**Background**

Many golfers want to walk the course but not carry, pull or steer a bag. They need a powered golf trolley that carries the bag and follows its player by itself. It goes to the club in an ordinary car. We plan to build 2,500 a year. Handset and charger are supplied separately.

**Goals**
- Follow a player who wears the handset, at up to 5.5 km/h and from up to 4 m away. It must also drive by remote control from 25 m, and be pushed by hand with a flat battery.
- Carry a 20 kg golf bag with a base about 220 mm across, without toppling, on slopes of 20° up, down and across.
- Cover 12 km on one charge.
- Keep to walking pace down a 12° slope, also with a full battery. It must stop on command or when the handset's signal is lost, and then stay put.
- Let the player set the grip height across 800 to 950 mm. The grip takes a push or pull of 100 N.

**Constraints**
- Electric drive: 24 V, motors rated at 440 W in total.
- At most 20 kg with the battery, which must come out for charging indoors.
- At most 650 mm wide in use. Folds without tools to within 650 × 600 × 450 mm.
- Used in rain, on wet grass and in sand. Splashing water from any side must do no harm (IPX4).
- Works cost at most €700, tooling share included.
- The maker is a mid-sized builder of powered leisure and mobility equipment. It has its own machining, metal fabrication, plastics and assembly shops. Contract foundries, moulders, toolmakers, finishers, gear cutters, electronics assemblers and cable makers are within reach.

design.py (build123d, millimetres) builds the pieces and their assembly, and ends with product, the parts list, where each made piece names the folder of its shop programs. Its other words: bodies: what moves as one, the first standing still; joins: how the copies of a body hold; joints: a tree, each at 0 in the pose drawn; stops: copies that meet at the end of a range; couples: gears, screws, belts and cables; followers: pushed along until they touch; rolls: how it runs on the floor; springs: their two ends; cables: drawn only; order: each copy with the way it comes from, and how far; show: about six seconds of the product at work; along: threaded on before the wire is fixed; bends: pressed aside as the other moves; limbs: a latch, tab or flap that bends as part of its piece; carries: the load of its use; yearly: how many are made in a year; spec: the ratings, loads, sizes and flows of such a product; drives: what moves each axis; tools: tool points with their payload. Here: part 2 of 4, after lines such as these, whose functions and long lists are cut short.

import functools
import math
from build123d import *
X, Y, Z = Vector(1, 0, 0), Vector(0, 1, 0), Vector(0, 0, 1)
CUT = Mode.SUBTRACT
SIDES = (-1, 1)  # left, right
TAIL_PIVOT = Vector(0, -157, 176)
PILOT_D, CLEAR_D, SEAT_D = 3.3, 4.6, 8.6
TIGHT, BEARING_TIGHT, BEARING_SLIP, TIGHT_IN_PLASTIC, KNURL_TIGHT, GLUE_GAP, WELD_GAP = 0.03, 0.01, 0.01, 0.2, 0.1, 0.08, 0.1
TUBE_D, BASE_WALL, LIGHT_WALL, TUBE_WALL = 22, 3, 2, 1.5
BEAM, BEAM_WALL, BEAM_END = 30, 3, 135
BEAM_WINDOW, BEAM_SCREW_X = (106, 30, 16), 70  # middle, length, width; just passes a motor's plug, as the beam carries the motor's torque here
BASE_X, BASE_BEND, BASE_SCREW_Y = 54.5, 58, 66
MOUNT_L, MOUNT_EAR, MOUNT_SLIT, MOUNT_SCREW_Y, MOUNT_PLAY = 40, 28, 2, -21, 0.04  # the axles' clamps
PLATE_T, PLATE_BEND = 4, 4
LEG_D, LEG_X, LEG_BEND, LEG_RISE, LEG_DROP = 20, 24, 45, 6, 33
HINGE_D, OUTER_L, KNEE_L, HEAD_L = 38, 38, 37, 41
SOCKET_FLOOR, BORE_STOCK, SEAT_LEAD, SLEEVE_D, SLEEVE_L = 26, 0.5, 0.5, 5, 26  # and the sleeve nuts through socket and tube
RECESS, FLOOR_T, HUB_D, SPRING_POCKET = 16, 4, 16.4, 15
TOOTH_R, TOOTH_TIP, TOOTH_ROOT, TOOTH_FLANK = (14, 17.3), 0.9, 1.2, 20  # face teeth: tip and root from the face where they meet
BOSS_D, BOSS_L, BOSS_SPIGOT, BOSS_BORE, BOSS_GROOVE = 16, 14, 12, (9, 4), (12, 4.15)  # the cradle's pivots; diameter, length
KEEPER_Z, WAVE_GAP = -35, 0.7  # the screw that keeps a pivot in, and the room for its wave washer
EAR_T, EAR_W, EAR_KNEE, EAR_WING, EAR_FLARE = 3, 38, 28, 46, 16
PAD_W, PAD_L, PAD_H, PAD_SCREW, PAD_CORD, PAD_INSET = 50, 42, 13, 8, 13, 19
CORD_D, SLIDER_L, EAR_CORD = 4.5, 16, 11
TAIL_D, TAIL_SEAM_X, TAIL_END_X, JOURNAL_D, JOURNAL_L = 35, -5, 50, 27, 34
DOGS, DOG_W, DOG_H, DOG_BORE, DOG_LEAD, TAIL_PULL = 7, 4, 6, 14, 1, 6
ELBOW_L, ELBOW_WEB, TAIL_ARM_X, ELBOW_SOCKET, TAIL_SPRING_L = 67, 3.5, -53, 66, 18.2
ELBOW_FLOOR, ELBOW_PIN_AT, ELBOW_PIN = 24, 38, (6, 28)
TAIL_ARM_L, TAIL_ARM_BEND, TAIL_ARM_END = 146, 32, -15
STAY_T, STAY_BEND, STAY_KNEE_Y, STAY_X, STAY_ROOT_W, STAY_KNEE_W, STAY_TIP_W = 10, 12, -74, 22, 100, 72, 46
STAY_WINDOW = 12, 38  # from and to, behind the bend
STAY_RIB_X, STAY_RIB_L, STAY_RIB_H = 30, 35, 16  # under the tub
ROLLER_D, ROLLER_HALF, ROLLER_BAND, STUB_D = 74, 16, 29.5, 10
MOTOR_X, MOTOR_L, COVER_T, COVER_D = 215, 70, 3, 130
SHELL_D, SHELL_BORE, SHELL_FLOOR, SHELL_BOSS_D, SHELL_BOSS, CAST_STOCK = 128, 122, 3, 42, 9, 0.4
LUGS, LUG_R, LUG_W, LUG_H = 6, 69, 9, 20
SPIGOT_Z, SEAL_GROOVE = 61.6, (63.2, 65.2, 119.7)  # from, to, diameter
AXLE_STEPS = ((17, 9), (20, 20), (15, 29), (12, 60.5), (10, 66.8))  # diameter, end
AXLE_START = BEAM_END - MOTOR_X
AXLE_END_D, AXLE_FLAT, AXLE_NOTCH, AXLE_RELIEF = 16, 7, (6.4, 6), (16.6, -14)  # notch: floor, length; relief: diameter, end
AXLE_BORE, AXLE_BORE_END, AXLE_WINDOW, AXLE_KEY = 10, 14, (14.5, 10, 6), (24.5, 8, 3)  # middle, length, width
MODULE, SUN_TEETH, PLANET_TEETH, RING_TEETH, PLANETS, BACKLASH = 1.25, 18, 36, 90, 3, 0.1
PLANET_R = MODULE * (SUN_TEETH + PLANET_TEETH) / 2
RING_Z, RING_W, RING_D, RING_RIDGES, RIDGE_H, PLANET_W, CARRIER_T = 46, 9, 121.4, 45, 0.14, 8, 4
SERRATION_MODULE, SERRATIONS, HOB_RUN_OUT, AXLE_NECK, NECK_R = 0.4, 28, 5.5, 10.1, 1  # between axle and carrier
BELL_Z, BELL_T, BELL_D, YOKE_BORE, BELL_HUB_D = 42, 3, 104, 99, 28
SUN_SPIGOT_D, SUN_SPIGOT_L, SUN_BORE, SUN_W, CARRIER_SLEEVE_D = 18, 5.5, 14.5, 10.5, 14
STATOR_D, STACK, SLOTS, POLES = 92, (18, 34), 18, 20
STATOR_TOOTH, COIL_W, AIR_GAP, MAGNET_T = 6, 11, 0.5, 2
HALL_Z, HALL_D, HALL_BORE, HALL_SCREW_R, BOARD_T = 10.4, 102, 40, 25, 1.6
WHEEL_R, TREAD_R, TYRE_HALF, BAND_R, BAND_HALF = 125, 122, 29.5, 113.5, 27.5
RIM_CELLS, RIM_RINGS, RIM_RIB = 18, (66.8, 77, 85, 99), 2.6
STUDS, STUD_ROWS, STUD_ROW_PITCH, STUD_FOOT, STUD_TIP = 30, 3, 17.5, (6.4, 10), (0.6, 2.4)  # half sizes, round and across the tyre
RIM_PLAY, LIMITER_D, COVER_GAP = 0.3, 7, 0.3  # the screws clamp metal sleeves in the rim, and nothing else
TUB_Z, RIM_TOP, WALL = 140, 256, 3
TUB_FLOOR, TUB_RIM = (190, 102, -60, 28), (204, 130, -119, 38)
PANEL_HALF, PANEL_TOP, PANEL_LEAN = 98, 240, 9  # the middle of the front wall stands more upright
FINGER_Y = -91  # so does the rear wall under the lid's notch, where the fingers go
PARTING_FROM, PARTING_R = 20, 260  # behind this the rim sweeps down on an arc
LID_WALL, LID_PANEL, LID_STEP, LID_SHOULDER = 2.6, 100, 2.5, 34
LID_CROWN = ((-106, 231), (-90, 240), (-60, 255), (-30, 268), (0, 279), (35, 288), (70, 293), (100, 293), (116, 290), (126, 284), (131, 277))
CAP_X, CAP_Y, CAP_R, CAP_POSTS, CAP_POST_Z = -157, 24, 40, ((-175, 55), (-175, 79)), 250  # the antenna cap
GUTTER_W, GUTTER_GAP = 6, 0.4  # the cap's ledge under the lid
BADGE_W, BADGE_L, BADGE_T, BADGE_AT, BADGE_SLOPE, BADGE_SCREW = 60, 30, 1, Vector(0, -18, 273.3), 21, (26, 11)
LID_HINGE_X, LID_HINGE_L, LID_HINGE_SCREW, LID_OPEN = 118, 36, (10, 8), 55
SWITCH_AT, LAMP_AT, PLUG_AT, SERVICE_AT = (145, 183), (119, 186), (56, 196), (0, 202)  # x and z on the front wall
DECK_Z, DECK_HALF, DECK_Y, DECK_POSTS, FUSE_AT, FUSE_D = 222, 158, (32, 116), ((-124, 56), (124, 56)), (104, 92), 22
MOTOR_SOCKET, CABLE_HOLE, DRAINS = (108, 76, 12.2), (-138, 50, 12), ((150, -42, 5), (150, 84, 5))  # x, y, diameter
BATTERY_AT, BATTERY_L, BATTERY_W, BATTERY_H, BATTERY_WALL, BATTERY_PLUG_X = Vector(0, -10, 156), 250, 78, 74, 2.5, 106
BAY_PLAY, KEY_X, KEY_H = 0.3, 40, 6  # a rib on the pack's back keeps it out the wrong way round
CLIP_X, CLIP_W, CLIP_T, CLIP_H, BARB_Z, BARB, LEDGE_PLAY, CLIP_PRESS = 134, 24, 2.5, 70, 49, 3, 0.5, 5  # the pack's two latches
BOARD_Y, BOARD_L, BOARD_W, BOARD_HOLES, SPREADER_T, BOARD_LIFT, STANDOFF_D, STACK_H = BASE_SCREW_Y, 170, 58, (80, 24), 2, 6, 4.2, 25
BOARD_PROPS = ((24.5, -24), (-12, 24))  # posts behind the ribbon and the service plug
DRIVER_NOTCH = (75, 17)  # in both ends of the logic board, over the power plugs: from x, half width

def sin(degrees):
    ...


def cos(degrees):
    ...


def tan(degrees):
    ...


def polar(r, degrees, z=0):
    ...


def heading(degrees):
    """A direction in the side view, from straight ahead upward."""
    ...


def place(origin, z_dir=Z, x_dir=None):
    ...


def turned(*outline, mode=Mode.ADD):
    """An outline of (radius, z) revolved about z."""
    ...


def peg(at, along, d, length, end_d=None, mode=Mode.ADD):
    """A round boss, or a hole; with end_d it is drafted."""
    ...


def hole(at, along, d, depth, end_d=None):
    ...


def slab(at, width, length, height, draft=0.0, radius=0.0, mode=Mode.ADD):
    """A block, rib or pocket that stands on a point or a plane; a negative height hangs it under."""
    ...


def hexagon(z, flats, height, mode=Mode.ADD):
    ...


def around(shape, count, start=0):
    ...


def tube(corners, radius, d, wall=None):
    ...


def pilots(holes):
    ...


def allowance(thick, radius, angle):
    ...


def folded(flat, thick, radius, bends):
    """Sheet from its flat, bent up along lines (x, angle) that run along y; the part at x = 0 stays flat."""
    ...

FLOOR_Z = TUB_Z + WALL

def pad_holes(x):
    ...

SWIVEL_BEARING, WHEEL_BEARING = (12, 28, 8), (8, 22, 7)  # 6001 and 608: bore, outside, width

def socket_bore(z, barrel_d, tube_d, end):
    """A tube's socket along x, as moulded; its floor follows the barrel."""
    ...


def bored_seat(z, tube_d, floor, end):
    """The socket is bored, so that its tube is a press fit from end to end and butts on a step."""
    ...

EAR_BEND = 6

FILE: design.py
def ear_flat():
    end = EAR_KNEE + allowance(EAR_T, EAR_BEND, EAR_FLARE) / 2 + EAR_WING
    with BuildSketch() as flat:
        Circle(EAR_W / 2)
        Rectangle(end, EAR_W, align=(Align.MIN, Align.CENTER))
        fillet(flat.vertices().group_by(Axis.X)[-1], 6)
        Circle(BOSS_SPIGOT / 2 + 0.1, mode=CUT)
        pad_holes(end - PAD_INSET)
        with Locations(*((end - PAD_INSET + EAR_CORD, s * PAD_CORD) for s in SIDES)):
            Circle(CORD_D / 2 + 0.3, mode=CUT)
    return flat.sketch, EAR_T, EAR_BEND, [(EAR_KNEE, EAR_FLARE)]


def make_bow_ear():
    with BuildPart() as ear:
        folded(*ear_flat())
    return ear.part


GROOVE_END = HEAD_L + WAVE_GAP + KEEPER_Z + 2  # this flank bears on the M4 keeper screw


def make_bow_boss():
    """The cradle's pivot in the head body; z = 0 is the ear's outer face."""
    r, (floor, wide) = BOSS_D / 2, BOSS_GROOVE
    with BuildPart() as boss:
        turned((0, -EAR_T), (BOSS_SPIGOT / 2, -EAR_T), (BOSS_SPIGOT / 2, 0), (r, 0), (r, GROOVE_END - wide), (floor / 2, GROOVE_END - wide), (floor / 2, GROOVE_END), (r, GROOVE_END),
               (r, BOSS_L - 0.8), (r - 0.8, BOSS_L), (0, BOSS_L))
        hole(Z * BOSS_L, -Z, *BOSS_BORE)  # clears the knob's bolt
    return boss.part


# ---------------------------------------------------------------- Anti-tip unit

STAY_KNEE = Vector(0, STAY_KNEE_Y, TUB_Z - STAY_T / 2 - 2)
STAY_RISE = math.degrees(math.atan2(TAIL_PIVOT.Z - STAY_KNEE.Z, STAY_KNEE.Y - TAIL_PIVOT.Y))
STAY_AT = place((STAY_X, -BEAM / 2 - 1, STAY_KNEE.Z - STAY_T / 2), Z, -Y)


def stay_flat():
    """x runs back from the axle beam; the window begins behind the bend, well clear of the welds."""
    setback, zone = (STAY_BEND + STAY_T / 2) * tan(STAY_RISE / 2), allowance(STAY_T, STAY_BEND, STAY_RISE)
    start = -STAY_KNEE_Y - BEAM / 2 - 1 - setback
    end = start + zone + (TAIL_PIVOT - STAY_KNEE).length - setback - TAIL_D / 2
    with BuildSketch() as flat:
        Polygon((-1, 0), (-1, STAY_ROOT_W / 2), (start - 1, STAY_KNEE_W / 2), (start + zone + 1, STAY_KNEE_W / 2), (end, STAY_TIP_W / 2), (end, 0), align=None)
        mirror(about=Plane.XZ)
        with BuildSketch(mode=CUT) as window:
            near, far = (start + zone + v for v in STAY_WINDOW)
            Polygon((near, -11), (near, 11), (far, 6), (far, -6), align=None)
            fillet(window.vertices(), 5)
    return flat.sketch, STAY_T, STAY_BEND, [(start + zone / 2, STAY_RISE)]


def make_tail_stay():
    with BuildPart() as stay:
        folded(*stay_flat())
    return stay.part


def stay_rib_flat():
    with BuildSketch() as flat:
        Polygon((0, 0), (STAY_RIB_L, 0), (STAY_RIB_L, 3), (3, STAY_RIB_H), (0, STAY_RIB_H), align=None)
    return flat.sketch


def make_stay_rib():
    """Takes the stay's moment to the beam's lower edge."""
    with BuildPart() as rib:
        extrude(stay_rib_flat(), PLATE_T)
    return rib.part


def gusset_flat():
    with BuildSketch() as flat:
        Polygon((0, 0), (TAIL_END_X - TAIL_SEAM_X - 6, 0), (TAIL_END_X - TAIL_SEAM_X - 6, 3), (16, 16), (8, 16), align=None)
    return flat.sketch


def make_tail_gusset():
    with BuildPart() as gusset:
        extrude(gusset_flat(), STAY_T)
    return gusset.part


BARREL_L, BARREL_TAP = TAIL_END_X - TAIL_SEAM_X, 16


def make_tail_barrel():
    """z runs to the left from the seam; the slots in the journal's end take the elbow's dogs."""
    r, journal = TAIL_D / 2, JOURNAL_D / 2
    with BuildPart() as barrel:
        turned((0, -BARREL_L), (r - 2, -BARREL_L), (r, 2 - BARREL_L), (r, 0), (journal, 0), (journal, JOURNAL_L - 1), (journal - 1, JOURNAL_L), (0, JOURNAL_L))
        with BuildSketch(Plane.YZ.offset(DOG_BORE / 2 - 2)):
            flank = [(DOG_W / 2, JOURNAL_L - DOG_H), (DOG_W / 2, JOURNAL_L - DOG_LEAD), (DOG_W / 2 + DOG_LEAD * tan(30), JOURNAL_L)]
            Polygon(*flank, *((-y, z) for y, z in flank[::-1]), align=None)
        slot = extrude(amount=r, dir=X, mode=Mode.PRIVATE)
        add(around(slot, DOGS), mode=CUT)
        hole(Z * JOURNAL_L, -Z, DOG_BORE, DOG_H)
        hole(Z * (JOURNAL_L - DOG_H), -Z, 8, BARREL_TAP)  # M8
        hole(Z * (JOURNAL_L - DOG_H), -Z, 6.8, BARREL_TAP + 4)
    return barrel.part


ELBOW_ROOT = Z * (TAIL_SEAM_X - TAIL_ARM_X)
ELBOW_SCREW = 52
TAIL_WASHER = JOURNAL_L + 0.3 + ELBOW_WEB + TAIL_SPRING_L


def make_tail_elbow(machined=True):
    """Pulled to the left against its spring, its dogs leave the barrel and the arm can be stowed. A cross pin takes the arm's twist."""
    web, root = JOURNAL_L + 0.3, ELBOW_ROOT
    with BuildPart() as elbow:
        turned((0, 0), (TAIL_D / 2, 0), (TAIL_D / 2, ELBOW_L - 2.5), (TAIL_D / 2 - 2.5, ELBOW_L), (0, ELBOW_L))
        peg(root, X, LEG_D + 8.4, ELBOW_SOCKET, LEG_D + 8)
        add(socket_bore(root.Z, TAIL_D, LEG_D, ELBOW_SOCKET), mode=CUT)
        hole(Vector(), Z, JOURNAL_D + 0.8, web, JOURNAL_D + 0.15)
        straight = DOG_H - 0.2 - DOG_LEAD
        with BuildPart(mode=Mode.PRIVATE) as dog:
            slab(Vector(11.2, 0, web), 7.6, DOG_W - 0.1, -straight, 0.6)
            slab(Vector(11.2, 0, web - straight), 7.5, DOG_W - 0.2, -DOG_LEAD, 30)
        add(around(dog.part, DOGS))
        hole(Z * ELBOW_L, -Z, JOURNAL_D + 0.6, ELBOW_L - web - ELBOW_WEB, JOURNAL_D)
        turned((8.3, web + 1), (10.7, web + 1), (10.4, TAIL_WASHER - TAIL_PULL), (8.6, TAIL_WASHER - TAIL_PULL))  # ends the pull
        hole(Z * web, Z, 10.4, ELBOW_WEB)
        hole(root + X * ELBOW_SCREW, -Z, CLEAR_D, TAIL_D / 2)
        hole(root + X * ELBOW_SCREW - Z * (LEG_D / 2 + 2.5), -Z, SEAT_D, 4, SEAT_D + 0.4)
        if machined:
            bored_seat(root.Z, LEG_D, ELBOW_FLOOR, ELBOW_SOCKET)
            hole(root + Vector(ELBOW_PIN_AT, -LEG_D), Y, ELBOW_PIN[0] - 0.1, 2 * LEG_D)
    return elbow.part


TAIL_PATH = [Vector(TAIL_ARM_X, ELBOW_FLOOR), Vector(TAIL_ARM_X, TAIL_ARM_L), Vector(TAIL_ARM_END, TAIL_ARM_L)]
TAIL_HOLES = [(Vector(TAIL_ARM_X + LEG_D / 2, ELBOW_SCREW), -X, PILOT_D, 5), (Vector(TAIL_ARM_X, ELBOW_PIN_AT, LEG_D / 2), -Z, ELBOW_PIN[0], LEG_D + 4)]


def make_tail_arm():
    with BuildPart() as arm:
        tube(TAIL_PATH, TAIL_ARM_BEND, LEG_D, LIGHT_WALL)
        pilots(TAIL_HOLES)
    return arm.part


STUB_PLUG, STUB_COLLAR, STUB_CLIP, STUB_GROOVE = 6, 2, 29.5, 8


def make_stub_axle():
    plug, r = (LEG_D - WELD_GAP) / 2 - LIGHT_WALL, STUB_D / 2 - 0.05
    with BuildPart() as stub:
        turned((0, -STUB_PLUG), (plug - 0.5, -STUB_PLUG), (plug, 0.5 - STUB_PLUG), (plug, 0), (LEG_D / 2 - 0.5, 0), (LEG_D / 2 - 0.5, STUB_COLLAR), (r, STUB_COLLAR), (r, STUB_CLIP),
               (STUB_GROOVE / 2, STUB_CLIP), (STUB_GROOVE / 2, STUB_CLIP + 1.1), (r, STUB_CLIP + 1.1), (r, STUB_CLIP + 3), (r - 0.5, STUB_CLIP + 3.5), (0, STUB_CLIP + 3.5))
    return stub.part


ROLLER_OFFSET = STUB_COLLAR + ROLLER_HALF  # from the arm's end to the middle of the wheel
ROLLER_HUB = (STUB_COLLAR + 0.2 - ROLLER_OFFSET, STUB_CLIP - 0.2 - ROLLER_OFFSET)


def make_roller_hub():
    r, half = STUB_D / 2 + 0.05, ROLLER_HALF - 2
    with BuildPart() as hub:
        turned((r, 0), (r + 0.15, ROLLER_HUB[0]), (8.2, ROLLER_HUB[0]), (8.6, -9), (20, -9), (21, -half), (ROLLER_BAND - 0.3, -half), (ROLLER_BAND, 0), (ROLLER_BAND - 0.3, half),
               (ROLLER_BAND - 2.8, half), (ROLLER_BAND - 3.2, 3 - half), (23, 3 - half), (22, -6), (8.6, -6), (8.2, ROLLER_HUB[1]), (r + 0.12, ROLLER_HUB[1]))
        with BuildPart(mode=Mode.PRIVATE) as rib:
            slab(Vector(17.5, 0, -12), 20, 2.5, 22.5, 1)
            turned((0, -half), (21.8, -half), (21, -7.5), (0, -7.5), mode=CUT)
        add(around(rib.part, 6))
    return hub.part


def make_roller_tyre():
    r, half = ROLLER_D / 2, ROLLER_HALF - 2
    with BuildPart() as tyre:
        with BuildSketch(Plane.XZ) as section:
            Polygon((ROLLER_BAND, 0), (r, 0), (r - 1, ROLLER_HALF), (ROLLER_BAND - 2, ROLLER_HALF), (ROLLER_BAND - 2, half), (ROLLER_BAND - 0.3, half), align=None)
            fillet(section.vertices().sort_by_distance((r, ROLLER_HALF, 0))[0], 6)
        revolve(axis=Axis.Z)
        mirror(about=Plane.XY)
    return tyre.part


# ---------------------------------------------------------------- Hub motor and drive wheel

SHELL_BEARING, COVER_BEARING, ROTOR_BEARING, SEAL = (17, 35, 10), (10, 22, 6), (12, 21, 5), (17, 30, 7)  # 6003, 6900, 6801
COVER_Z, CARRIER_Z = MOTOR_L - COVER_T, AXLE_STEPS[3][1] - CARRIER_T
PLANET_Z, PLANET_SEAT = RING_Z + (RING_W - PLANET_W) / 2, (PLANET_W - WHEEL_BEARING[2]) / 2
RETAINER_Z, AXLE_STOP = AXLE_START + MOUNT_L / 2, AXLE_START + MOUNT_L


def gear(teeth, tip, root, thin, module=MODULE):
    """An involute spur gear of 20 degrees with a tooth on +x; tip and root in modules from the pitch circle."""
    pitch = module * teeth / 2
    base, tip, root = pitch * cos(20), pitch + tip * module, pitch - root * module

    def half_tooth(r):
        pressure = math.acos(min(base / r, 1))
        return math.degrees((math.pi * module / 2 - thin) / (2 * pitch) + tan(20) - math.radians(20) - math.tan(pressure) + pressure)

    low, edges = max(base, root), []
    for k in range(teeth):
        at, step = k * 360 / teeth, 360 / teeth
        for s in SIDES:
            edges.append(Edge.make_three_point_arc(*(polar(r, at + s * half_tooth(r)) for r in (low, (low + tip) / 2, tip))))
            if root < base:
                edges.append(Edge.make_line(polar(root, at + s * half_tooth(low)), polar(low, at + s * half_tooth(low))))
        edges.append(Edge.make_three_point_arc(polar(tip, at - half_tooth(tip)), polar(tip, at), polar(tip, at + half_tooth(tip))))
        edges.append(Edge.make_three_point_arc(polar(root, at + half_tooth(low)), polar(root, at + step / 2), polar(root, at + step - half_tooth(low))))
    return Face(Wire(edges))


def axle_outline():
    """The hollow end up to the collar, and the stepped end. Stator and rotor sit on k6 seats; the wheel's two bearings, whose outer rings turn, slide on g6."""
    end, relief = AXLE_END_D / 2, AXLE_RELIEF[0] / 2
    steps = [((d + (-BEARING_SLIP if d in (SHELL_BEARING[0], COVER_BEARING[0]) else BEARING_TIGHT)) / 2, to) for d, to in AXLE_STEPS]
    outline = [(end - 1.2, AXLE_START), (end, AXLE_START + 2), (end, AXLE_STOP), (relief, AXLE_STOP), (relief, AXLE_RELIEF[1]), (steps[0][0], AXLE_RELIEF[1] + 1), steps[0]]
    for (_, start), (r, to) in zip(steps, steps[1:]):
        outline += [(r, start), (r, to - 0.4), (r - 0.4, to)]
    return outline[:8], outline[8:]


def make_motor_axle():
    """Stands still and carries stator and planet carrier; the leads leave through its bore."""
    with BuildPart() as axle:
        hollow_end, stepped_end = axle_outline()
        turned((AXLE_BORE / 2, AXLE_START), *hollow_end, *stepped_end, (0, AXLE_STEPS[-1][1]), (0, AXLE_BORE_END + AXLE_BORE / 2 / tan(59)), (AXLE_BORE / 2, AXLE_BORE_END))
        for (middle, length, width), floor in ((AXLE_WINDOW, 2), (AXLE_KEY, AXLE_STEPS[2][0] / 2 - 1.8)):  # the cable's way out, and the stator's key
            with BuildSketch(Plane((floor, 0, middle), x_dir=Z, z_dir=X)):
                SlotOverall(length, width)
            extrude(amount=12, mode=CUT)
        slab(Vector(-AXLE_FLAT - 2, 0, AXLE_START), 4, 20, MOUNT_L, mode=CUT)  # its end stops on the mount
        slab(Vector(-AXLE_NOTCH[0] - 2, 0, RETAINER_Z - AXLE_NOTCH[1] / 2), 4, 20, AXLE_NOTCH[1], mode=CUT)  # for the retaining screw
        with BuildSketch(Plane.XY.offset(CARRIER_Z)):
            Circle(AXLE_STEPS[3][0] / 2 + 1)
            add(gear(SERRATIONS, 1.1, 1.25, 0.02, SERRATION_MODULE), mode=CUT)
        extrude(amount=CARRIER_T, mode=CUT)
        with BuildSketch(Plane.XZ):  # room for the hob, as thick as the serration's core, with round corners
            with Locations((AXLE_NECK / 2 + 3, CARRIER_Z - HOB_RUN_OUT / 2)):
                RectangleRounded(6, HOB_RUN_OUT, NECK_R)
        revolve(axis=Axis.Z, mode=CUT)
    return axle.part


def lugs(z, height, draft):
    with BuildPart() as lug:
        with BuildSketch(Plane.XY.offset(z)):
            with Locations((LUG_R, 0)):
                Circle(LUG_W / 2)
                Rectangle(LUG_R - SHELL_BORE / 2 - 1, LUG_W, align=(Align.MAX, Align.CENTER))
        extrude(amount=height, taper=draft)
    return around(lug.part, LUGS)


SHELL_STEP, SHELL_TOP = SHELL_BOSS - SHELL_BEARING[2] + CAST_STOCK, COVER_Z - COVER_GAP


def shell_casting():
    r, inside, boss, top, part = SHELL_D / 2 + CAST_STOCK, SHELL_BORE / 2 - CAST_STOCK, SHELL_BOSS_D / 2, SHELL_TOP + CAST_STOCK, LUG_H + CAST_STOCK
    seat, seal = SHELL_BEARING[1] / 2 - CAST_STOCK, SEAL[1] / 2 - CAST_STOCK
    with BuildPart() as casting:
        with BuildSketch(Plane.XZ) as section:
            Polygon((seal, -SHELL_BOSS), (boss - 0.4, -SHELL_BOSS), (boss, 0), (r + 0.2, 0), (r + 0.6, part), (r, top), (inside, top), (inside - 1.3, SHELL_FLOOR), (boss, SHELL_FLOOR),
                    (boss - 0.4, SHELL_BOSS), (seat, SHELL_BOSS), (seat - 0.5, SHELL_STEP), (seal - 0.4, SHELL_STEP), align=None)
            for corner in ((boss, 0), (r, 0), (inside - 1.3, SHELL_FLOOR), (boss, SHELL_FLOOR)):
                fillet(section.vertices().sort_by_distance((*corner, 0))[0], 1.5)
        revolve(axis=Axis.Z)
        add(lugs(part, -part, 1.2))
    return casting.part


# The ring gear's seat is a step smaller than the O-ring's, which its ridges must not score.
SHELL_BORES = [(SHELL_BORE / 2 + 0.5, SHELL_TOP), (SHELL_BORE / 2, SHELL_TOP - 1.2), (SHELL_BORE / 2, RING_Z + RING_W + 1), (RING_D / 2, RING_Z + RING_W), (RING_D / 2, RING_Z)]
SHELL_SEAT_R, SHELL_SEAT_Z = (SHELL_BEARING[1] - BEARING_TIGHT) / 2, SHELL_BOSS - SHELL_BEARING[2]
SHELL_SEATS = [(SHELL_SEAT_R + 0.5, SHELL_BOSS), (SHELL_SEAT_R, SHELL_BOSS - 0.8), (SHELL_SEAT_R, SHELL_SEAT_Z), (SEAL[1] / 2, SHELL_SEAT_Z), (SEAL[1] / 2, -SHELL_BOSS)]


def make_motor_shell():
    """Turns with the ring gear; the rim's sleeves are screwed between its lugs and the cover's."""
    with BuildPart() as shell:
        add(shell_casting())
        turned((SHELL_D / 2, LUG_H), (80, LUG_H), (80, 80), (0, 80), (0, RING_Z), *SHELL_BORES[::-1], (SHELL_D / 2 - 0.5, SHELL_TOP), (SHELL_D / 2, SHELL_TOP - 0.5), mode=CUT)
        turned((0, SHELL_BOSS), *SHELL_SEATS, (0, -SHELL_BOSS), mode=CUT)
        for k in range(LUGS):
            hole(polar(LUG_R, k * 360 / LUGS), Z, 3.3, LUG_H)
            hole(polar(LUG_R, k * 360 / LUGS, LUG_H), -Z, 4, 12)  # M4
    return shell.part


COVER_SPIGOT = SHELL_BORE / 2 - 0.03
COVER_STOCK, COVER_RELIEF = 1.4, (9, COVER_Z + 0.6)


def cover_casting():
    r, spigot, seat, low, top = COVER_D / 2, COVER_SPIGOT + CAST_STOCK, COVER_BEARING[1] / 2 - CAST_STOCK, COVER_Z - CAST_STOCK, MOTOR_L + COVER_STOCK
    with BuildPart() as casting:
        turned((0, top), (r + 0.1, top), (r - 0.15, low), (spigot + 0.3, low), (spigot, SPIGOT_Z), (spigot - 3.6, SPIGOT_Z), (spigot - 4, COVER_Z), (seat + 4.4, COVER_Z), (seat + 4, SPIGOT_Z),
               (seat, SPIGOT_Z), (seat - 0.3, low), (COVER_RELIEF[0] + 0.1, low), COVER_RELIEF, (0, COVER_RELIEF[1]))
        add(lugs(top, low - top, 2))
        rib = slab(Vector(36, 0, COVER_Z + 0.5), 46, 2.6, -3.5, 5, mode=Mode.PRIVATE)
        add(around(rib, LUGS))
    return casting.part


COVER_SEAT_R = (COVER_BEARING[1] - BEARING_TIGHT) / 2
COVER_SEAT = [(COVER_SEAT_R + 0.4, SPIGOT_Z), (COVER_SEAT_R, SPIGOT_Z + 0.4), (COVER_SEAT_R, COVER_Z)]


def make_motor_cover():
    start, end, floor = SEAL_GROOVE
    with BuildPart() as cover:
        add(cover_casting())
        turned((COVER_SPIGOT - 0.5, SPIGOT_Z), (80, SPIGOT_Z), (80, COVER_Z), (COVER_SPIGOT, COVER_Z), (COVER_SPIGOT, end), (floor / 2, end), (floor / 2, start), (COVER_SPIGOT, start),
               (COVER_SPIGOT, SPIGOT_Z + 0.5), mode=CUT)
        turned((0, SPIGOT_Z), *COVER_SEAT, (0, COVER_SEAT[-1][1]), mode=CUT)
        hole(Z * MOTOR_L, Z, 160, 2)
        for k in range(LUGS):
            hole(polar(LUG_R, k * 360 / LUGS, COVER_Z), Z, 4.3, COVER_T)
    return cover.part


BELL_START = AXLE_STEPS[2][1]
BELL_SEAT, BELL_END, BELL_RING = BELL_START + 2 * ROTOR_BEARING[2], BELL_Z + BELL_T, BELL_Z - 5
BELL_GATE = BELL_D / 2 - 0.4


def bell_casting():
    hub, spigot, seat, sun = BELL_HUB_D / 2, YOKE_BORE / 2 + CAST_STOCK, ROTOR_BEARING[1] / 2 - CAST_STOCK, SUN_SPIGOT_D / 2 - CAST_STOCK
    with BuildPart() as casting:
        turned((seat, BELL_START), (hub - 0.5, BELL_START), (hub, BELL_Z), (spigot - 4, BELL_Z), (spigot - 3.6, BELL_RING), (spigot, BELL_RING), (spigot + 0.3, BELL_Z - CAST_STOCK),
               (BELL_D / 2 - 0.2, BELL_Z - CAST_STOCK), (BELL_D / 2, BELL_END), (sun - 0.4, BELL_END), (sun, BELL_SEAT - CAST_STOCK), (seat - 0.5, BELL_SEAT - CAST_STOCK))
        for k in range(6):
            hole(polar(31, k * 60, BELL_Z), Z, 18.6, BELL_T, 18)
        slab(Vector(0, BELL_GATE + 1, BELL_Z - 1), 20, 2, BELL_T + 1, mode=CUT)  # where the gate is trimmed
    return casting.part


BELL_SEAT_R, BELL_SPIGOT_R = (ROTOR_BEARING[1] - BEARING_TIGHT) / 2, (YOKE_BORE - GLUE_GAP) / 2
BELL_BORE = [(BELL_SEAT_R + 0.4, BELL_START), (BELL_SEAT_R, BELL_START + 0.4), (BELL_SEAT_R, BELL_SEAT), (SUN_SPIGOT_D / 2, BELL_SEAT), (SUN_SPIGOT_D / 2, BELL_END)]


def make_rotor_bell():
    """Joins the magnet ring to the sun gear, on two ball bearings."""
    with BuildPart() as bell:
        add(bell_casting())
        turned((0, BELL_START), *BELL_BORE, (0, BELL_END), mode=CUT)
        turned((YOKE_BORE / 2 - 0.5, BELL_RING), (60, BELL_RING), (60, BELL_Z), (BELL_SPIGOT_R, BELL_Z), (BELL_SPIGOT_R, BELL_RING + 0.8), mode=CUT)
    return bell.part


SUN_FIT = SUN_SPIGOT_D + KNURL_TIGHT


def make_sun_gear():
    """Its spigot is knurled and pressed into the rotor bell."""
    with BuildPart() as sun:
        extrude(gear(SUN_TEETH, 1, 1.25, BACKLASH), SUN_W, dir=Z)
        turned((0, 0), (SUN_FIT / 2, 0), (SUN_FIT / 2, 0.5 - SUN_SPIGOT_L), (SUN_FIT / 2 - 0.4, -SUN_SPIGOT_L), (0, -SUN_SPIGOT_L))
        hole(Z * -SUN_SPIGOT_L, Z, SUN_BORE, SUN_W + SUN_SPIGOT_L)
    return sun.part

def make_planet_gear():
    """Moulded round its bearing, with a lip on each side."""
    seat, wide = WHEEL_BEARING[1] / 2, WHEEL_BEARING[2]
    with BuildPart() as planet:
        extrude(gear(PLANET_TEETH, 1, 1.25, BACKLASH), PLANET_W, dir=Z)
        peg(Z * -0.5, Z, 2 * seat + 5.6, PLANET_W + 1)
        hole(Z * -0.5, Z, 2 * seat - 3, PLANET_W + 1)
        hole(Z * PLANET_SEAT, Z, 2 * seat, wide)
        for face, floor in ((0, 2.7), (PLANET_W, PLANET_W - 2.7)):
            turned((seat + 2.8, face), (seat + 7.2, face), (seat + 7, floor), (seat + 3, floor), mode=CUT)
    return planet.part


def ring_bore():
    return gear(RING_TEETH, 1.25, 0.9, -BACKLASH).rotate(Axis.Z, 180 / RING_TEETH)


def ring_outline():
    """Sharp ridges cut their own keyways in the shell, and hold when it is hot."""
    with BuildSketch() as outline:
        Circle((RING_D + 2 * TIGHT) / 2)
        with PolarLocations(RING_D / 2 + RIDGE_H - 1, RING_RIDGES):
            RegularPolygon(1, 4)
    return outline.sketch


def make_ring_gear():
    with BuildPart() as ring:
        extrude(ring_outline(), RING_W)
        extrude(ring_bore(), RING_W, dir=Z, mode=CUT)
    return ring.part


def carrier_flat(pin):
    with BuildSketch() as flat:
        RegularPolygon(PLANET_R + 20, PLANETS)
        fillet(flat.vertices(), 10)
        Circle(AXLE_STEPS[4][0] / 2, mode=CUT)
        with PolarLocations(PLANET_R, PLANETS):
            Circle(pin / 2, mode=CUT)
    return flat.sketch


def serrated_bore():
    return gear(SERRATIONS, 0.95, 0.95, 0, SERRATION_MODULE)


def make_planet_carrier():
    """Its serration is pressed on up to a sleeve, 0.05 tight on the teeth's tips, and takes 29 N m, the sum of the wheel's and the rotor's peak torque."""
    with BuildPart() as carrier:
        extrude(carrier_flat(WHEEL_BEARING[0] - TIGHT), CARRIER_T)
        extrude(serrated_bore(), CARRIER_T, dir=Z, mode=CUT)
    return carrier.part


def hall_outline():
    with BuildSketch() as outline:
        Circle(HALL_D / 2)
        Circle(HALL_BORE / 2, mode=CUT)
        with PolarLocations(HALL_SCREW_R, 3, 60):
            Circle(2.7 / 2, mode=CUT)
    return outline.sketch


def make_hall_board():
    with BuildPart() as board:
        extrude(hall_outline(), BOARD_T)
    return board.part


def make_stator_core():
    """Bought with its winding and the magnet ring as one frameless motor."""
    seat, hub = (AXLE_STEPS[2][0] - 0.05) / 2, AXLE_STEPS[1][1]
    with BuildPart() as core:
        with BuildSketch(Plane.XY.offset(STACK[0])):
            Circle(STATOR_D / 2)
            Circle(STATOR_D / 2 - 2.5, mode=CUT)
            with PolarLocations(STATOR_D / 2, SLOTS, 180 / SLOTS):
                Rectangle(8, 2.5, mode=CUT)
            with PolarLocations(37, SLOTS):
                Rectangle(14, STATOR_TOOTH)
            Circle(32)
            Circle(28, mode=CUT)
        extrude(amount=STACK[1] - STACK[0])
        turned((seat, hub), (28, hub), (28, hub + 3), (12, hub + 3), (12, BELL_START - 0.5), (seat, BELL_START - 0.5))
        slab(Vector(seat, 0, hub), 2.8, AXLE_KEY[2], 9, mode=CUT)
        for k in range(3):
            peg(polar(HALL_SCREW_R, 60 + k * 120, HALL_Z + BOARD_T), Z, 5.5, hub - HALL_Z - BOARD_T)
            hole(polar(HALL_SCREW_R, 60 + k * 120, HALL_Z + BOARD_T), Z, 2.5, 7)
    return core.part


def make_stator_winding():
    with BuildPart() as winding:
        with BuildSketch(Plane.YZ.offset(32.2)):
            with Locations((0, sum(STACK) / 2)):
                RectangleRounded(COIL_W, STACK[1] - STACK[0] + 8, 4)
                Rectangle(STATOR_TOOTH, STACK[1] - STACK[0], mode=CUT)
        coil = extrude(amount=10.4, mode=Mode.PRIVATE)
        add(around(coil, SLOTS))
        turned((29.5, STACK[0] - 3), (33, STACK[0] - 3), (33, STACK[0] - 0.5), (29.5, STACK[0] - 0.5))
    return winding.part


def make_magnet_ring():
    """Magnets in a steel yoke, whose end is recessed for the bell's spigot."""
    back, recess = STATOR_D / 2 + AIR_GAP + MAGNET_T, BELL_RING - 1
    with BuildPart() as ring:
        with BuildSketch(Plane.XY.offset(STACK[0] - 3)):
            Circle(back)
            Circle(back - MAGNET_T, mode=CUT)
            with PolarLocations(back, POLES):
                Rectangle(10, 2, mode=CUT)
        extrude(amount=STACK[1] - STACK[0] + 4)
        turned((back, STACK[0] - 3), (BELL_D / 2, STACK[0] - 3), (BELL_D / 2, BELL_Z), (YOKE_BORE / 2, BELL_Z), (YOKE_BORE / 2, recess), (back, recess))
    return ring.part


LIMITER_L = COVER_Z - LUG_H
RIM_HUB, RIM_BORE = LIMITER_L / 2 - RIM_PLAY, SHELL_D / 2 + RIM_PLAY


def make_drive_rim(drilled=True):
    """Two rows of honeycomb cells between the motor and the tyre's band. It hangs on six pressed-in sleeves, clear of shell and cover."""
    hub, fork, join, band = RIM_RINGS
    step = 360 / RIM_CELLS
    with BuildSketch() as cells:
        for corners in ([polar(hub - 8, 0), polar(fork, 0), polar(join, step / 2), polar(fork, step), polar(hub - 8, step)],
                        [polar(fork, 0), polar(join, -step / 2), polar(band + 8, -step / 2), polar(band + 8, step / 2), polar(join, step / 2)]):
            with BuildSketch(mode=Mode.PRIVATE) as cell:
                Polygon(*corners, align=None)
                offset(amount=-RIM_RIB / 2, kind=Kind.INTERSECTION)
            add(around(cell.sketch, RIM_CELLS))
        Circle(band, mode=Mode.INTERSECT)
        Circle(hub, mode=CUT)
    with BuildSketch(Plane.XY.offset(-BAND_HALF)) as pockets:
        Circle(BAND_R - 3)
        Circle(band + 3, mode=CUT)
        with PolarLocations(band + 8, RIM_CELLS, step / 2):
            Rectangle(16, 1.6, mode=CUT)
    with BuildPart() as rim:
        turned((RIM_BORE - 1, 0), (BAND_R, 0), (BAND_R - 0.5, BAND_HALF), (band + 1.2, BAND_HALF), (band + 0.5, RIM_HUB - 4), (LUG_R + 6, RIM_HUB), (RIM_BORE - 1, RIM_HUB))
        extrude(cells.sketch, BAND_HALF, dir=Z, taper=-0.6, mode=CUT)
        for k in range(LUGS):
            peg(polar(LUG_R, k * 360 / LUGS), Z, LIMITER_D + 5, RIM_HUB, LIMITER_D + 4.4)
            hole(polar(LUG_R, k * 360 / LUGS), Z, LIMITER_D - 1.5, RIM_HUB, LIMITER_D - 1)
            if drilled:
                hole(polar(LUG_R, k * 360 / LUGS), Z, LIMITER_D - TIGHT, RIM_HUB)
        hole(Vector(), Z, 2 * RIM_BORE, RIM_HUB, 2 * RIM_BORE + 0.5)
        mirror(about=Plane.XY)
        extrude(pockets.sketch, 2 * BAND_HALF - 3, dir=Z, taper=0.6, mode=CUT)  # cored from the inboard side
    return rim.part


def make_drive_tyre():
    """Solid, with staggered rows of diamond studs."""
    with BuildPart() as tyre:
        with BuildSketch(Plane.XZ) as section:
            with BuildLine():
                ThreePointArc((TREAD_R - 1.5, -TYRE_HALF), (TREAD_R, 0), (TREAD_R - 1.5, TYRE_HALF))
                side = [(TREAD_R - 1.5, TYRE_HALF), (BAND_R - 2.2, TYRE_HALF), (BAND_R - 2.2, BAND_HALF), (BAND_R - 0.5, BAND_HALF)]
                Polyline(*side, (BAND_R, 0), *((r, -z) for r, z in side[::-1]))
            make_face()
            fillet(section.vertices().group_by(Axis.X)[-1], 3)
        revolve(axis=Axis.Z)
        studs = []
        for row in range(STUD_ROWS):
            z = (row - STUD_ROWS // 2) * STUD_ROW_PITCH
            with BuildPart(mode=Mode.PRIVATE) as stud:
                for r, (along, across) in ((TREAD_R - 1.8, STUD_FOOT), (WHEEL_R, STUD_TIP)):
                    with BuildSketch(Plane((r, 0, z), x_dir=Y, z_dir=X)):
                        Polygon((along, 0), (0, across), (-along, 0), (0, -across), align=None)
                loft(ruled=True)
            studs += around(stud.part, STUDS, row % 2 * 180 / STUDS)
        add(studs)
    return tyre.part


# ---------------------------------------------------------------- Housing


def tub_plan(z):
    """Half width, front, rear and corner radius at a height."""
    return [low + (high - low) * (z - TUB_Z) / (RIM_TOP - TUB_Z) for low, high in zip(TUB_FLOOR, TUB_RIM)]


def rim_height(y):
    return RIM_TOP - PARTING_R + math.sqrt(PARTING_R**2 - min(y - PARTING_FROM, 0) ** 2)


def over_rim():
    """All that lies above the seam between tub and lid."""
    with BuildPart() as over:
        with BuildSketch(Plane.YZ):
            with BuildLine():
                TangentArc((PARTING_FROM, RIM_TOP), (-170, rim_height(-170)), tangent=(-1, 0))
                Polyline((-170, rim_height(-170)), (-170, 400), (200, 400), (200, RIM_TOP), (PARTING_FROM, RIM_TOP))
            make_face()
        extrude(amount=300, both=True)
    return over.part


def tub_body(wall):
    with BuildPart() as body:
        for z in (TUB_Z + wall, RIM_TOP + 4):
            half, front, rear, radius = tub_plan(z)
            front, rear = front - wall / cos(FRONT_LEAN), rear + wall * 1.12
            with BuildSketch(Plane.XY.offset(z)):
                with Locations((0, (front + rear) / 2)):
                    RectangleRounded(2 * (half - wall), front - rear, radius - wall)
        loft(ruled=True)
        with BuildPart():
            with BuildSketch(Plane.YZ):
                low, top = (on_panel(0, z).origin - PANEL_OUT * wall for z in (TUB_Z - 10, PANEL_TOP + 10))
                Polygon((low.Y, low.Z), (top.Y, top.Z), (BOARD_Y, top.Z), (BOARD_Y, low.Z), align=None)
            extrude(amount=2 * PANEL_HALF, both=True)
            slab(Vector(0, 0, TUB_Z + wall), 2 * (PANEL_HALF - wall), 400, PANEL_TOP - TUB_Z + 8, -1, mode=Mode.INTERSECT)
        floor = body.edges().group_by(Axis.Z)[0]
        fillet([edge for edge in floor if abs(edge.center().X) > PANEL_HALF + 1 or edge.center().Y < 0], 6 - wall)
        slab(Vector(0, FINGER_Y - 30 + wall, TUB_Z + 45), 2 * (LID_PANEL + 3 + wall), 60, 60, 1, mode=CUT)
    return body.part


FRONT_LEAN = math.degrees(math.atan2(TUB_RIM[1] - TUB_FLOOR[1], RIM_TOP - TUB_Z))
FRONT_OUT, FRONT_UP, PANEL_OUT = heading(-FRONT_LEAN), heading(90 - FRONT_LEAN), heading(-PANEL_LEAN)


def on_front(x, z):
    """A place on the outside of the front wall; z points out."""
    return Plane((x, tub_plan(z)[1], z), x_dir=-X, z_dir=FRONT_OUT)


def on_panel(x, z):
    """The same on the wall's middle."""
    return Plane((x, tub_plan(PANEL_TOP)[1] - (PANEL_TOP - z) * tan(PANEL_LEAN), z), x_dir=-X, z_dir=PANEL_OUT)


LEAF_SCREWS = [s * LID_HINGE_X + k * LID_HINGE_SCREW[0] for s in SIDES for k in SIDES]
LEAF_Z = RIM_TOP - LID_HINGE_SCREW[1]


SWITCH_HOLE, SERVICE_SCREW_X = (28.7, 22), 12.5  # for a rocker switch 31 x 25 and a D-sub 9
INSERT_D, INSERT_L, INSERT_PAD = 4, 4, (32, 17, 2.4)  # heat-set inserts for the hinges; their pads: wide, high, thick
FRONT_HOLES = [(wall.origin, -wall.z_dir, d, thick + 0.3 * d + 0.5) for wall, d, thick in (
    *((on_panel(s * PLUG_AT[0], PLUG_AT[1]), 12.2, WALL) for s in SIDES), *((on_panel(s * SERVICE_SCREW_X, SERVICE_AT[1]), 3.2, WALL) for s in SIDES),
    (on_front(*LAMP_AT), 8.2, WALL), *((on_front(x, LEAF_Z), INSERT_D, WALL + INSERT_PAD[2]) for x in LEAF_SCREWS))]


def service_opening():
    with BuildPart() as opening:
        slab(Plane(on_panel(*SERVICE_AT).origin - PANEL_OUT * WALL / 2 - Y * 4, x_dir=X, z_dir=Y), 20, 11.3, 60, radius=2)
    return opening.part


TUB_SCREWS = [(s * x, y) for s in SIDES for x, y in ((BEAM_SCREW_X, 0), (BASE_X, BASE_SCREW_Y))]
SOCKET_SCREW_Y, SOCKET_BOSS = 20, 7  # the battery's connector
LATCH_AT = Vector(0, -76, 233)  # two magnets keep the lid shut
CASE_DRAFT = 0.6
LEDGE_X, LEDGE_Z = CLIP_X + CLIP_T + BARB_Z * tan(CASE_DRAFT) + LEDGE_PLAY, BATTERY_AT.Z + BARB_Z + LEDGE_PLAY
KEEPER_X = LEDGE_X + BARB + 1  # the inside of the walls that carry the ledges


def ledge_window(side):
    """The room under a ledge; it goes down through the floor, and drains the bay."""
    with BuildPart() as window:
        slab(Vector(side * (KEEPER_X - 5), BATTERY_AT.Y, LEDGE_Z), 10, CLIP_W - 2, TUB_Z - LEDGE_Z - 1, -CASE_DRAFT)
    return window.part


def make_tub(drilled=True):
    """Holds the battery's bay behind and the boards in front."""
    bay_x, bay_y, high = BATTERY_L / 2 + BAY_PLAY - 0.15, BATTERY_W / 2 + BAY_PLAY - 0.15, LEDGE_Z + 4 - TUB_Z - 1
    with BuildPart() as tub:
        add(tub_body(0))
        add(tub_body(WALL), mode=CUT)
        add(over_rim(), mode=CUT)
        with BuildPart(mode=Mode.PRIVATE) as ribs:  # the battery bay
            slab(Vector(0, BATTERY_AT.Y + bay_y + 1.4, TUB_Z + 1), 176, 2.8, DECK_Z - 10 - TUB_Z, CASE_DRAFT)
            for s in SIDES:
                slab(Vector(s * 84, BATTERY_AT.Y - bay_y - 20, TUB_Z + 1), 2.6, 40, 50, CASE_DRAFT)
                slab(Vector(s * (KEEPER_X + 1.2), BATTERY_AT.Y, TUB_Z + 1), 3.8, CLIP_W + 14, high, CASE_DRAFT)
                slab(Vector(s * (LEDGE_X + KEEPER_X + 1) / 2, BATTERY_AT.Y, LEDGE_Z), KEEPER_X + 1 - LEDGE_X, CLIP_W - 4, 4, 2)  # holds the pack's latch down
                for y in SIDES:
                    slab(Vector(s * (bay_x + KEEPER_X + 1.5) / 2, BATTERY_AT.Y + y * (CLIP_W / 2 + 4.5), TUB_Z + 1), KEEPER_X + 1.5 - bay_x, 3.2, high, CASE_DRAFT)
                with BuildSketch(Plane.YZ.offset(s * LID_HINGE_X)):
                    top, low = (on_front(0, z).origin - FRONT_OUT * WALL for z in (RIM_TOP - 3, RIM_TOP - 3 - INSERT_PAD[1]))
                    Polygon((low.Y, low.Z), (low.Y + 1, low.Z), (top.Y + 1, top.Z), (top.Y - INSERT_PAD[2], top.Z), align=None)
                extrude(amount=INSERT_PAD[0] / 2, both=True)
            for x in (-110, -40, 40, 82):
                slab(Vector(x, BATTERY_AT.Y - 4, TUB_Z + 1), 2.2, 62, BATTERY_AT.Z - TUB_Z - 1, 1)
            peg(LATCH_AT, -Z, 13, 80, 14.6)
            hole(LATCH_AT, -Z, 10.1, 3)
            hole(LATCH_AT - Z * 3, -Z, 8.6, 77, 7)
            add(tub_body(WALL / 2), mode=Mode.INTERSECT)
        add(ribs.part)
        for x, y in CAP_POSTS:
            peg((x, y, FLOOR_Z), Z, 16.4, CAP_POST_Z - FLOOR_Z, 13.8)
            hole((x, y, TUB_Z), Z, 11.6, CAP_POST_Z - TUB_Z - WALL, 9.2)
            hole((x, y, CAP_POST_Z), -Z, CLEAR_D, WALL)
        for x, y in DECK_POSTS:
            peg((x, y, FLOOR_Z), Z, 12.4, DECK_Z - FLOOR_Z, 9)
            hole((x, y, TUB_Z), Z, 8, DECK_Z - TUB_Z - 10, 5.4)
            hole((x, y, DECK_Z), -Z, PILOT_D, 10)
        for s in SIDES:
            add(ledge_window(s), mode=CUT)
            for x, y, d in (MOTOR_SOCKET, *DRAINS):
                hole((s * x, y, TUB_Z), Z, d, WALL)
            peg((BATTERY_PLUG_X, BATTERY_AT.Y + s * SOCKET_SCREW_Y, FLOOR_Z), Z, 7, SOCKET_BOSS, 6.6)
            hole((BATTERY_PLUG_X, BATTERY_AT.Y + s * SOCKET_SCREW_Y, FLOOR_Z + SOCKET_BOSS), -Z, 2.4, 7.8, 2.25)
        hole((*CABLE_HOLE[:2], TUB_Z), Z, CABLE_HOLE[2], WALL)
        for x, y in TUB_SCREWS:
            hole((x, y, TUB_Z), Z, CLEAR_D, WALL)
        slab(on_front(*SWITCH_AT), *SWITCH_HOLE, -WALL, mode=CUT)
        add(service_opening(), mode=CUT)
        if drilled:
            pilots(FRONT_HOLES)
    return tub.part


def crown_height(y):
    """A smooth curve through the heights of the lid's middle."""
    k = max(0, min(len(LID_CROWN) - 2, sum(at <= y for at, _ in LID_CROWN) - 1))
    near = [LID_CROWN[max(0, min(len(LID_CROWN) - 1, k + i))] for i in (-1, 0, 1, 2)]
    (y0, z0), (y1, z1) = near[1:3]
    slopes = [(b[1] - a[1]) / (b[0] - a[0]) * (y1 - y0) for a, b in zip(near, near[2:])]
    t = (y - y0) / (y1 - y0)
    return (1 + 2 * t) * (1 - t) ** 2 * z0 + t * (1 - t) ** 2 * slopes[0] + t * t * (3 - 2 * t) * z1 + t * t * (t - 1) * slopes[1]


LID_FRONT_LEAN = 6


def lid_rows(wall):
    """Stations (y, half width) at even steps round the tub's rim, from the rear corner to the front one."""

    def corner(angle):
        y = 0
        for _ in range(12):
            half, front, rear, radius = tub_plan(rim_height(y))
            y = (front - radius if angle > 0 else rear + radius) + (radius + 1.3) * sin(angle)
        return y - wall * sin(angle), half - radius + (radius + 1.3 - wall) * cos(angle)

    rear, front = [corner(-a) for a in (75, 60, 45, 30, 15, 0.01)], [corner(a) for a in (0.01, 15, 30, 45, 60, 75)]
    between = [rear[-1][0] + (front[0][0] - rear[-1][0]) * k / 14 for k in range(1, 14)]
    return [*rear, *((y, tub_plan(rim_height(y))[0] + 1.3 - wall) for y in between), *front]


@functools.cache
def lid_body(wall):
    """Round shoulders, a gentle crown and a raised middle panel; it reaches a little under the seam."""
    sections = []
    for (y, half), (outer_y, _) in zip(lid_rows(wall), lid_rows(0)):
        rim, rise = rim_height(y), crown_height(outer_y) - rim_height(outer_y)
        slope = (crown_height(outer_y + 1) - crown_height(outer_y - 1)) / 2
        top = crown_height(outer_y) - wall * min(math.hypot(1, slope), 1.15) * (1 if y < 100 else 1 - (y - 100) / 60) + (y - outer_y) * max(slope, 0)
        lean = tan(LID_FRONT_LEAN) * max(-3, min(1, y / 30))
        step, fall, shoulder = LID_STEP * min(1, rise / 18), 0.1 * rise, half + wall - LID_SHOULDER
        side, edge = rim + 1 - wall * 1.2, top - step - fall

        def at(x, z):
            return Vector(x, y - (z - rim) * lean, z)

        right = [[(half + 0.3, side - 7), (half, side)],
                 [(half, side), (half - 0.03 * (edge - side), side + 0.62 * (edge - side)), (shoulder + 0.62 * (half - shoulder), edge - 0.4 * fall), (shoulder, edge)],
                 [(shoulder, edge), ((shoulder + LID_PANEL) / 2, edge + 0.55 * fall), (LID_PANEL + 8, edge + 0.68 * fall)],
                 [(LID_PANEL + 8, edge + 0.68 * fall), (LID_PANEL + 3, edge + 0.7 * fall), (LID_PANEL + 1, top - 0.3 * fall), (LID_PANEL - 4, top - 0.28 * fall)]]
        middle = [(LID_PANEL - 4, top - 0.28 * fall), (0, top + 0.28 * fall), (4 - LID_PANEL, top - 0.28 * fall)]
        left = [[(-x, z) for x, z in curve[::-1]] for curve in right[::-1]]
        sections.append(Wire([Edge.make_bezier(*(at(*p) for p in curve)) for curve in (*right, middle, *left, [left[-1][-1], right[0][0]])]))
    return Solid.make_loft(sections)


def cap_corner(gap):
    """The corner of the lid that the antenna cap takes."""
    with BuildPart() as corner:
        slab(Vector(CAP_X - 100, CAP_Y + 100, RIM_TOP - 10), 200 + 2 * gap, 200 + 2 * gap, 60, 16, CAP_R + gap)
    return corner.part


BADGE_ON = Plane(BADGE_AT, x_dir=X, z_dir=heading(90 + BADGE_SLOPE))
BADGE_SCREWS = [(a * BADGE_SCREW[0], b * BADGE_SCREW[1]) for a in SIDES for b in SIDES]
BADGE_HOLES = [(BADGE_ON.from_local_coords(spot), -BADGE_ON.z_dir, 1.7, 7) for spot in BADGE_SCREWS]
LID_FRONT = Plane((0, lid_rows(0)[-1][0], RIM_TOP), x_dir=-X, z_dir=heading(LID_FRONT_LEAN))


def make_lid(drilled=True):
    """Hinged at the front; it lifts at the notch behind, where it stands out over the tub."""
    with BuildPart() as lid:
        add(lid_body(0))
        slab(BADGE_ON, BADGE_W + 1, BADGE_L + 1, -2.5, -30, 4.5)
        add(lid_body(LID_WALL), mode=CUT)
        add(over_rim(), mode=Mode.INTERSECT)
        add(cap_corner(0.2), mode=CUT)
        slab(Vector(0, -108, 200), 2 * LID_PANEL + 6, 16, 26.5, 3, mode=CUT)  # finger notch
        with BuildPart(mode=Mode.PRIVATE) as boss:
            peg(LATCH_AT + Z * 0.3, Z, 13, 20, 13.6)
            hole(LATCH_AT + Z * 0.3, Z, 10.1, 3)
            hole(LATCH_AT + Z * 3.3, Z, 8.4, 17, 8)
            add(lid_body(LID_WALL / 2), mode=Mode.INTERSECT)
        with BuildPart(mode=Mode.PRIVATE) as apron:  # meets the tub's rim behind the notch, and keeps spray out
            behind = Vector(0, FINGER_Y - 30.4, LATCH_AT.Z - 13)
            slab(behind, 2 * LID_PANEL + 10, 64, 25, -1)
            slab(behind, 2 * LID_PANEL + 6, 60, 25, 1, mode=CUT)
            add(lid_body(LID_WALL / 2), mode=Mode.INTERSECT)
            add(over_rim(), mode=Mode.INTERSECT)
        add([boss.part, apron.part])
        if drilled:
            pilots(BADGE_HOLES)
            for x in LEAF_SCREWS:
                hole(LID_FRONT.from_local_coords((x, LID_HINGE_SCREW[1] - 1, 0)), -LID_FRONT.z_dir, 3.3, 5)
    return lid.part


def make_antenna_cap():
    """Unpainted, so that the radio's aerial under it is not screened. Its ledge lies under the lid's edge and leads rain to the tub's wall."""
    with BuildPart() as cap:
        add(lid_body(0))
        add(cap_corner(-0.2), mode=Mode.INTERSECT)
        with BuildPart():
            add(lid_body(LID_WALL + GUTTER_GAP))
            add(cap_corner(GUTTER_W), mode=Mode.INTERSECT)
        with BuildPart(mode=CUT):
            add(lid_body(LID_WALL))
            add(cap_corner(-LID_WALL), mode=Mode.INTERSECT)
        add(lid_body(2 * LID_WALL), mode=CUT)
        add(over_rim(), mode=Mode.INTERSECT)
        with BuildPart(mode=Mode.PRIVATE) as bosses:
            for x, y in CAP_POSTS:
                peg((x, y, CAP_POST_Z), Z, 8, 45, 9)
                hole((x, y, CAP_POST_Z), Z, PILOT_D, 31, PILOT_D - 0.6)
            add(lid_body(LID_WALL / 2), mode=Mode.INTERSECT)
        add(bosses.part)
    return cap.part


def badge_flat():
    with BuildSketch() as flat:
        RectangleRounded(BADGE_W, BADGE_L, 4)
        with Locations(*BADGE_SCREWS):
            Circle(2.5 / 2, mode=CUT)
    return flat.sketch


def make_badge():
    with BuildPart() as badge:
        extrude(badge_flat(), BADGE_T)
    return badge.part


def make_deck():
    """Covers the boards and carries the fuse."""
    middle, length = Vector(0, sum(DECK_Y) / 2, 0), DECK_Y[1] - DECK_Y[0]
    with BuildPart() as deck:
        slab(middle - Z * 8, 2 * DECK_HALF, length - 2, 8 + 2.5, 3, 8)
        fillet(deck.edges().group_by(Axis.Z)[-1], 2.5)
        slab(middle - Z * 8, 2 * DECK_HALF - 4.6, length - 6.6, 8, 3, 5.7, CUT)
        for x in (-60, 0, 60):
            slab(middle + X * x, 1.6, length - 5, -5, 1)
        for x, y in DECK_POSTS:
            hole((x, y, 0), Z, CLEAR_D, 2.5)
        hole((*FUSE_AT, 0), Z, FUSE_D + 0.2, 2.5)
    return deck.part


def board_holes():
    return [*((a * BOARD_HOLES[0], b * BOARD_HOLES[1]) for a in SIDES for b in SIDES), *BOARD_PROPS]


def board_outline():
    with BuildSketch() as outline:
        RectangleRounded(BOARD_L, BOARD_W, 3)
        with Locations(*board_holes()):
            Circle(3.2 / 2, mode=CUT)
    return outline.sketch


def spreader_flat():
    with BuildSketch() as flat:
        RectangleRounded(BOARD_L + 4, BOARD_W + 2, 3)
        with Locations(*board_holes()):
            Circle(STANDOFF_D / 2, mode=CUT)  # self-clinching standoffs M3
        with Locations((BASE_X, 0), (-BASE_X, 0)):
            Circle(CLEAR_D / 2, mode=CUT)
    return flat.sketch


def make_heat_spreader():
    with BuildPart() as spreader:
        extrude(spreader_flat(), SPREADER_T)
    return spreader.part


def make_drive_board():
    with BuildPart() as board:
        extrude(board_outline(), BOARD_T)
    return board.part


def logic_outline():
    with BuildSketch() as outline:
        add(board_outline())
        with Locations(*((s * (DRIVER_NOTCH[0] + 10), 0) for s in SIDES)):
            RectangleRounded(20, 2 * DRIVER_NOTCH[1], 3, mode=CUT)
    return outline.sketch


def make_logic_board():
    with BuildPart() as board:
        extrude(logic_outline(), BOARD_T)
    return board.part


CASE_GROWTH = 2 * BATTERY_H * tan(CASE_DRAFT)
BATTERY_PLUG = (14, 26, 16)
JACK_AT, GAUGE_AT, GAUGE = (BATTERY_PLUG_X, -20), (BATTERY_PLUG_X, 14), (14, 28)


def clip_side():
    """A latch from the side, (x, z): the wall's pad, the foot, and the spring leg with its barb and finger tab."""
    lean, wall, back = tan(CASE_DRAFT), BATTERY_L / 2, CLIP_X + CLIP_T
    return [(wall - 4, 0), (back, 0), (back + (BARB_Z - 9) * lean, BARB_Z - 9), (back + BARB_Z * lean + BARB, BARB_Z - 1.5), (back + BARB_Z * lean + BARB + 0.02, BARB_Z), (back + BARB_Z * lean, BARB_Z),
            (back + 0.25, CLIP_H), (CLIP_X + CLIP_H * lean, CLIP_H), (CLIP_X, CLIP_T), (wall + 1.6, CLIP_T), (wall + 0.85, BATTERY_H), (wall - 4, BATTERY_H)]


def clip_width():
    with BuildPart() as room:
        slab(Vector(), 2 * BATTERY_L, CLIP_W, BATTERY_H, -CASE_DRAFT)
    return room.part


def make_battery_case():
    """A latch at each end snaps under the bay's ledge; the fingers that lift the pack press them in."""
    with BuildPart() as case:
        slab(Vector(), BATTERY_L, BATTERY_W, BATTERY_H, -CASE_DRAFT, 7)
        fillet(case.edges().group_by(Axis.Z)[0], 3)
        with BuildPart():
            with BuildSketch(Plane.XZ):
                Polygon(*clip_side(), align=None)
                mirror(about=Plane.YZ)
            extrude(amount=CLIP_W, both=True)
            add(clip_width(), mode=Mode.INTERSECT)
        slab(Vector(KEY_X, -(BATTERY_W + KEY_H - 3) / 2), 1.6, KEY_H + 3, BATTERY_H, -CASE_DRAFT)
        slab(Z * BATTERY_WALL, BATTERY_L - 2 * BATTERY_WALL, BATTERY_W - 2 * BATTERY_WALL, BATTERY_H, -CASE_DRAFT, 7 - BATTERY_WALL, CUT)
        slab(X * BATTERY_PLUG_X, BATTERY_PLUG[0], BATTERY_PLUG[1], BATTERY_WALL, mode=CUT)
    return case.part


def make_battery_top():
    """Its ends stand out as lips to lift the pack by; z = 0 is the case's rim."""
    length, width = BATTERY_L + CASE_GROWTH, BATTERY_W + CASE_GROWTH
    with BuildPart() as top:
        slab(Vector(), length + 24, width, 3, 3, 8)
        slab(Vector(), length - 2 * BATTERY_WALL - 0.2, width - 2 * BATTERY_WALL - 0.2, -4, 1.5, 5.2)
        slab(Vector(), length - 2 * BATTERY_WALL - 3.8, width - 2 * BATTERY_WALL - 3.8, -4, -1.5, 3.4, CUT)
        hole((*JACK_AT, 0), Z, 8.1, 3)
        slab(Vector(*GAUGE_AT), *(side - TIGHT_IN_PLASTIC for side in GAUGE), 3, mode=CUT)
    return top.part


# ---------------------------------------------------------------- Springs and bought parts

LOCK_SPRING = dict(wire=1.4, outer=13.4, active_coils=4, free_length=28, fitted_length=RECESS + TOOTH_ROOT)
TAIL_SPRING = dict(wire=1.5, outer=15.5, active_coils=4, free_length=26, fitted_length=TAIL_SPRING_L)


def ring(bore, outside, height):
    with BuildPart() as part:
        turned((bore / 2, 0), (outside / 2, 0), (outside / 2, height), (bore / 2, height))
    return part.part


def make_lock_spring():
    return ring(LOCK_SPRING["outer"] - 2 * LOCK_SPRING["wire"], LOCK_SPRING["outer"], LOCK_SPRING["fitted_length"])


def make_tail_spring():
    return ring(TAIL_SPRING["outer"] - 2 * TAIL_SPRING["wire"], TAIL_SPRING["outer"], TAIL_SPRING["fitted_length"])


def make_bearing(bore, outside, width):
    """Inner and outer ring."""
    race = bore + 0.32 * (outside - bore)
    return ring(bore, race, width), ring(race + 0.1, outside, width)


def make_pan_screw(d, length, head, height, point=0.0):
    with BuildPart() as screw:
        tip = [(0.4, -length), (d / 2, point - length)] if point else [(d / 2 - 0.4, -length), (d / 2, 0.5 - length)]
        turned((0, -length), *tip, (d / 2, 0), (head / 2, 0), (head / 2, 0.45 * height), (0.31 * head, height), (0, height))
        for width, across in ((0.5 * head, 0.13 * head), (0.13 * head, 0.5 * head)):
            slab(Z * height, width, across, -0.55 * height, mode=CUT)
    return screw.part


def make_socket_screw(d, length, head, height, key, top=None):
    with BuildPart() as screw:
        crown = [(head / 2, 0.7), (0.45 * head, 0.42 * height), (top / 2, height)] if top else [(head / 2, height - 0.5), (head / 2 - 0.4, height)]
        turned((0, -length), (d / 2 - 0.6, -length), (d / 2, 0.6 - length), (d / 2, 0), (head / 2, 0), *crown, (0, height))
        hexagon(height / 2, key, height, CUT)
    return screw.part


def make_caster_axle():
    with BuildPart() as nut:
        add(make_socket_screw(8, 52, 14, 3.3, 4, 5.7))
        hole(Z * -52, Z, 6, 16)
    return nut.part


def make_sleeve_nut():
    with BuildPart() as nut:
        add(make_pan_screw(SLEEVE_D, SLEEVE_L, 8, 2.6))
        hole(Z * -SLEEVE_L, Z, 4, 15)
    return nut.part
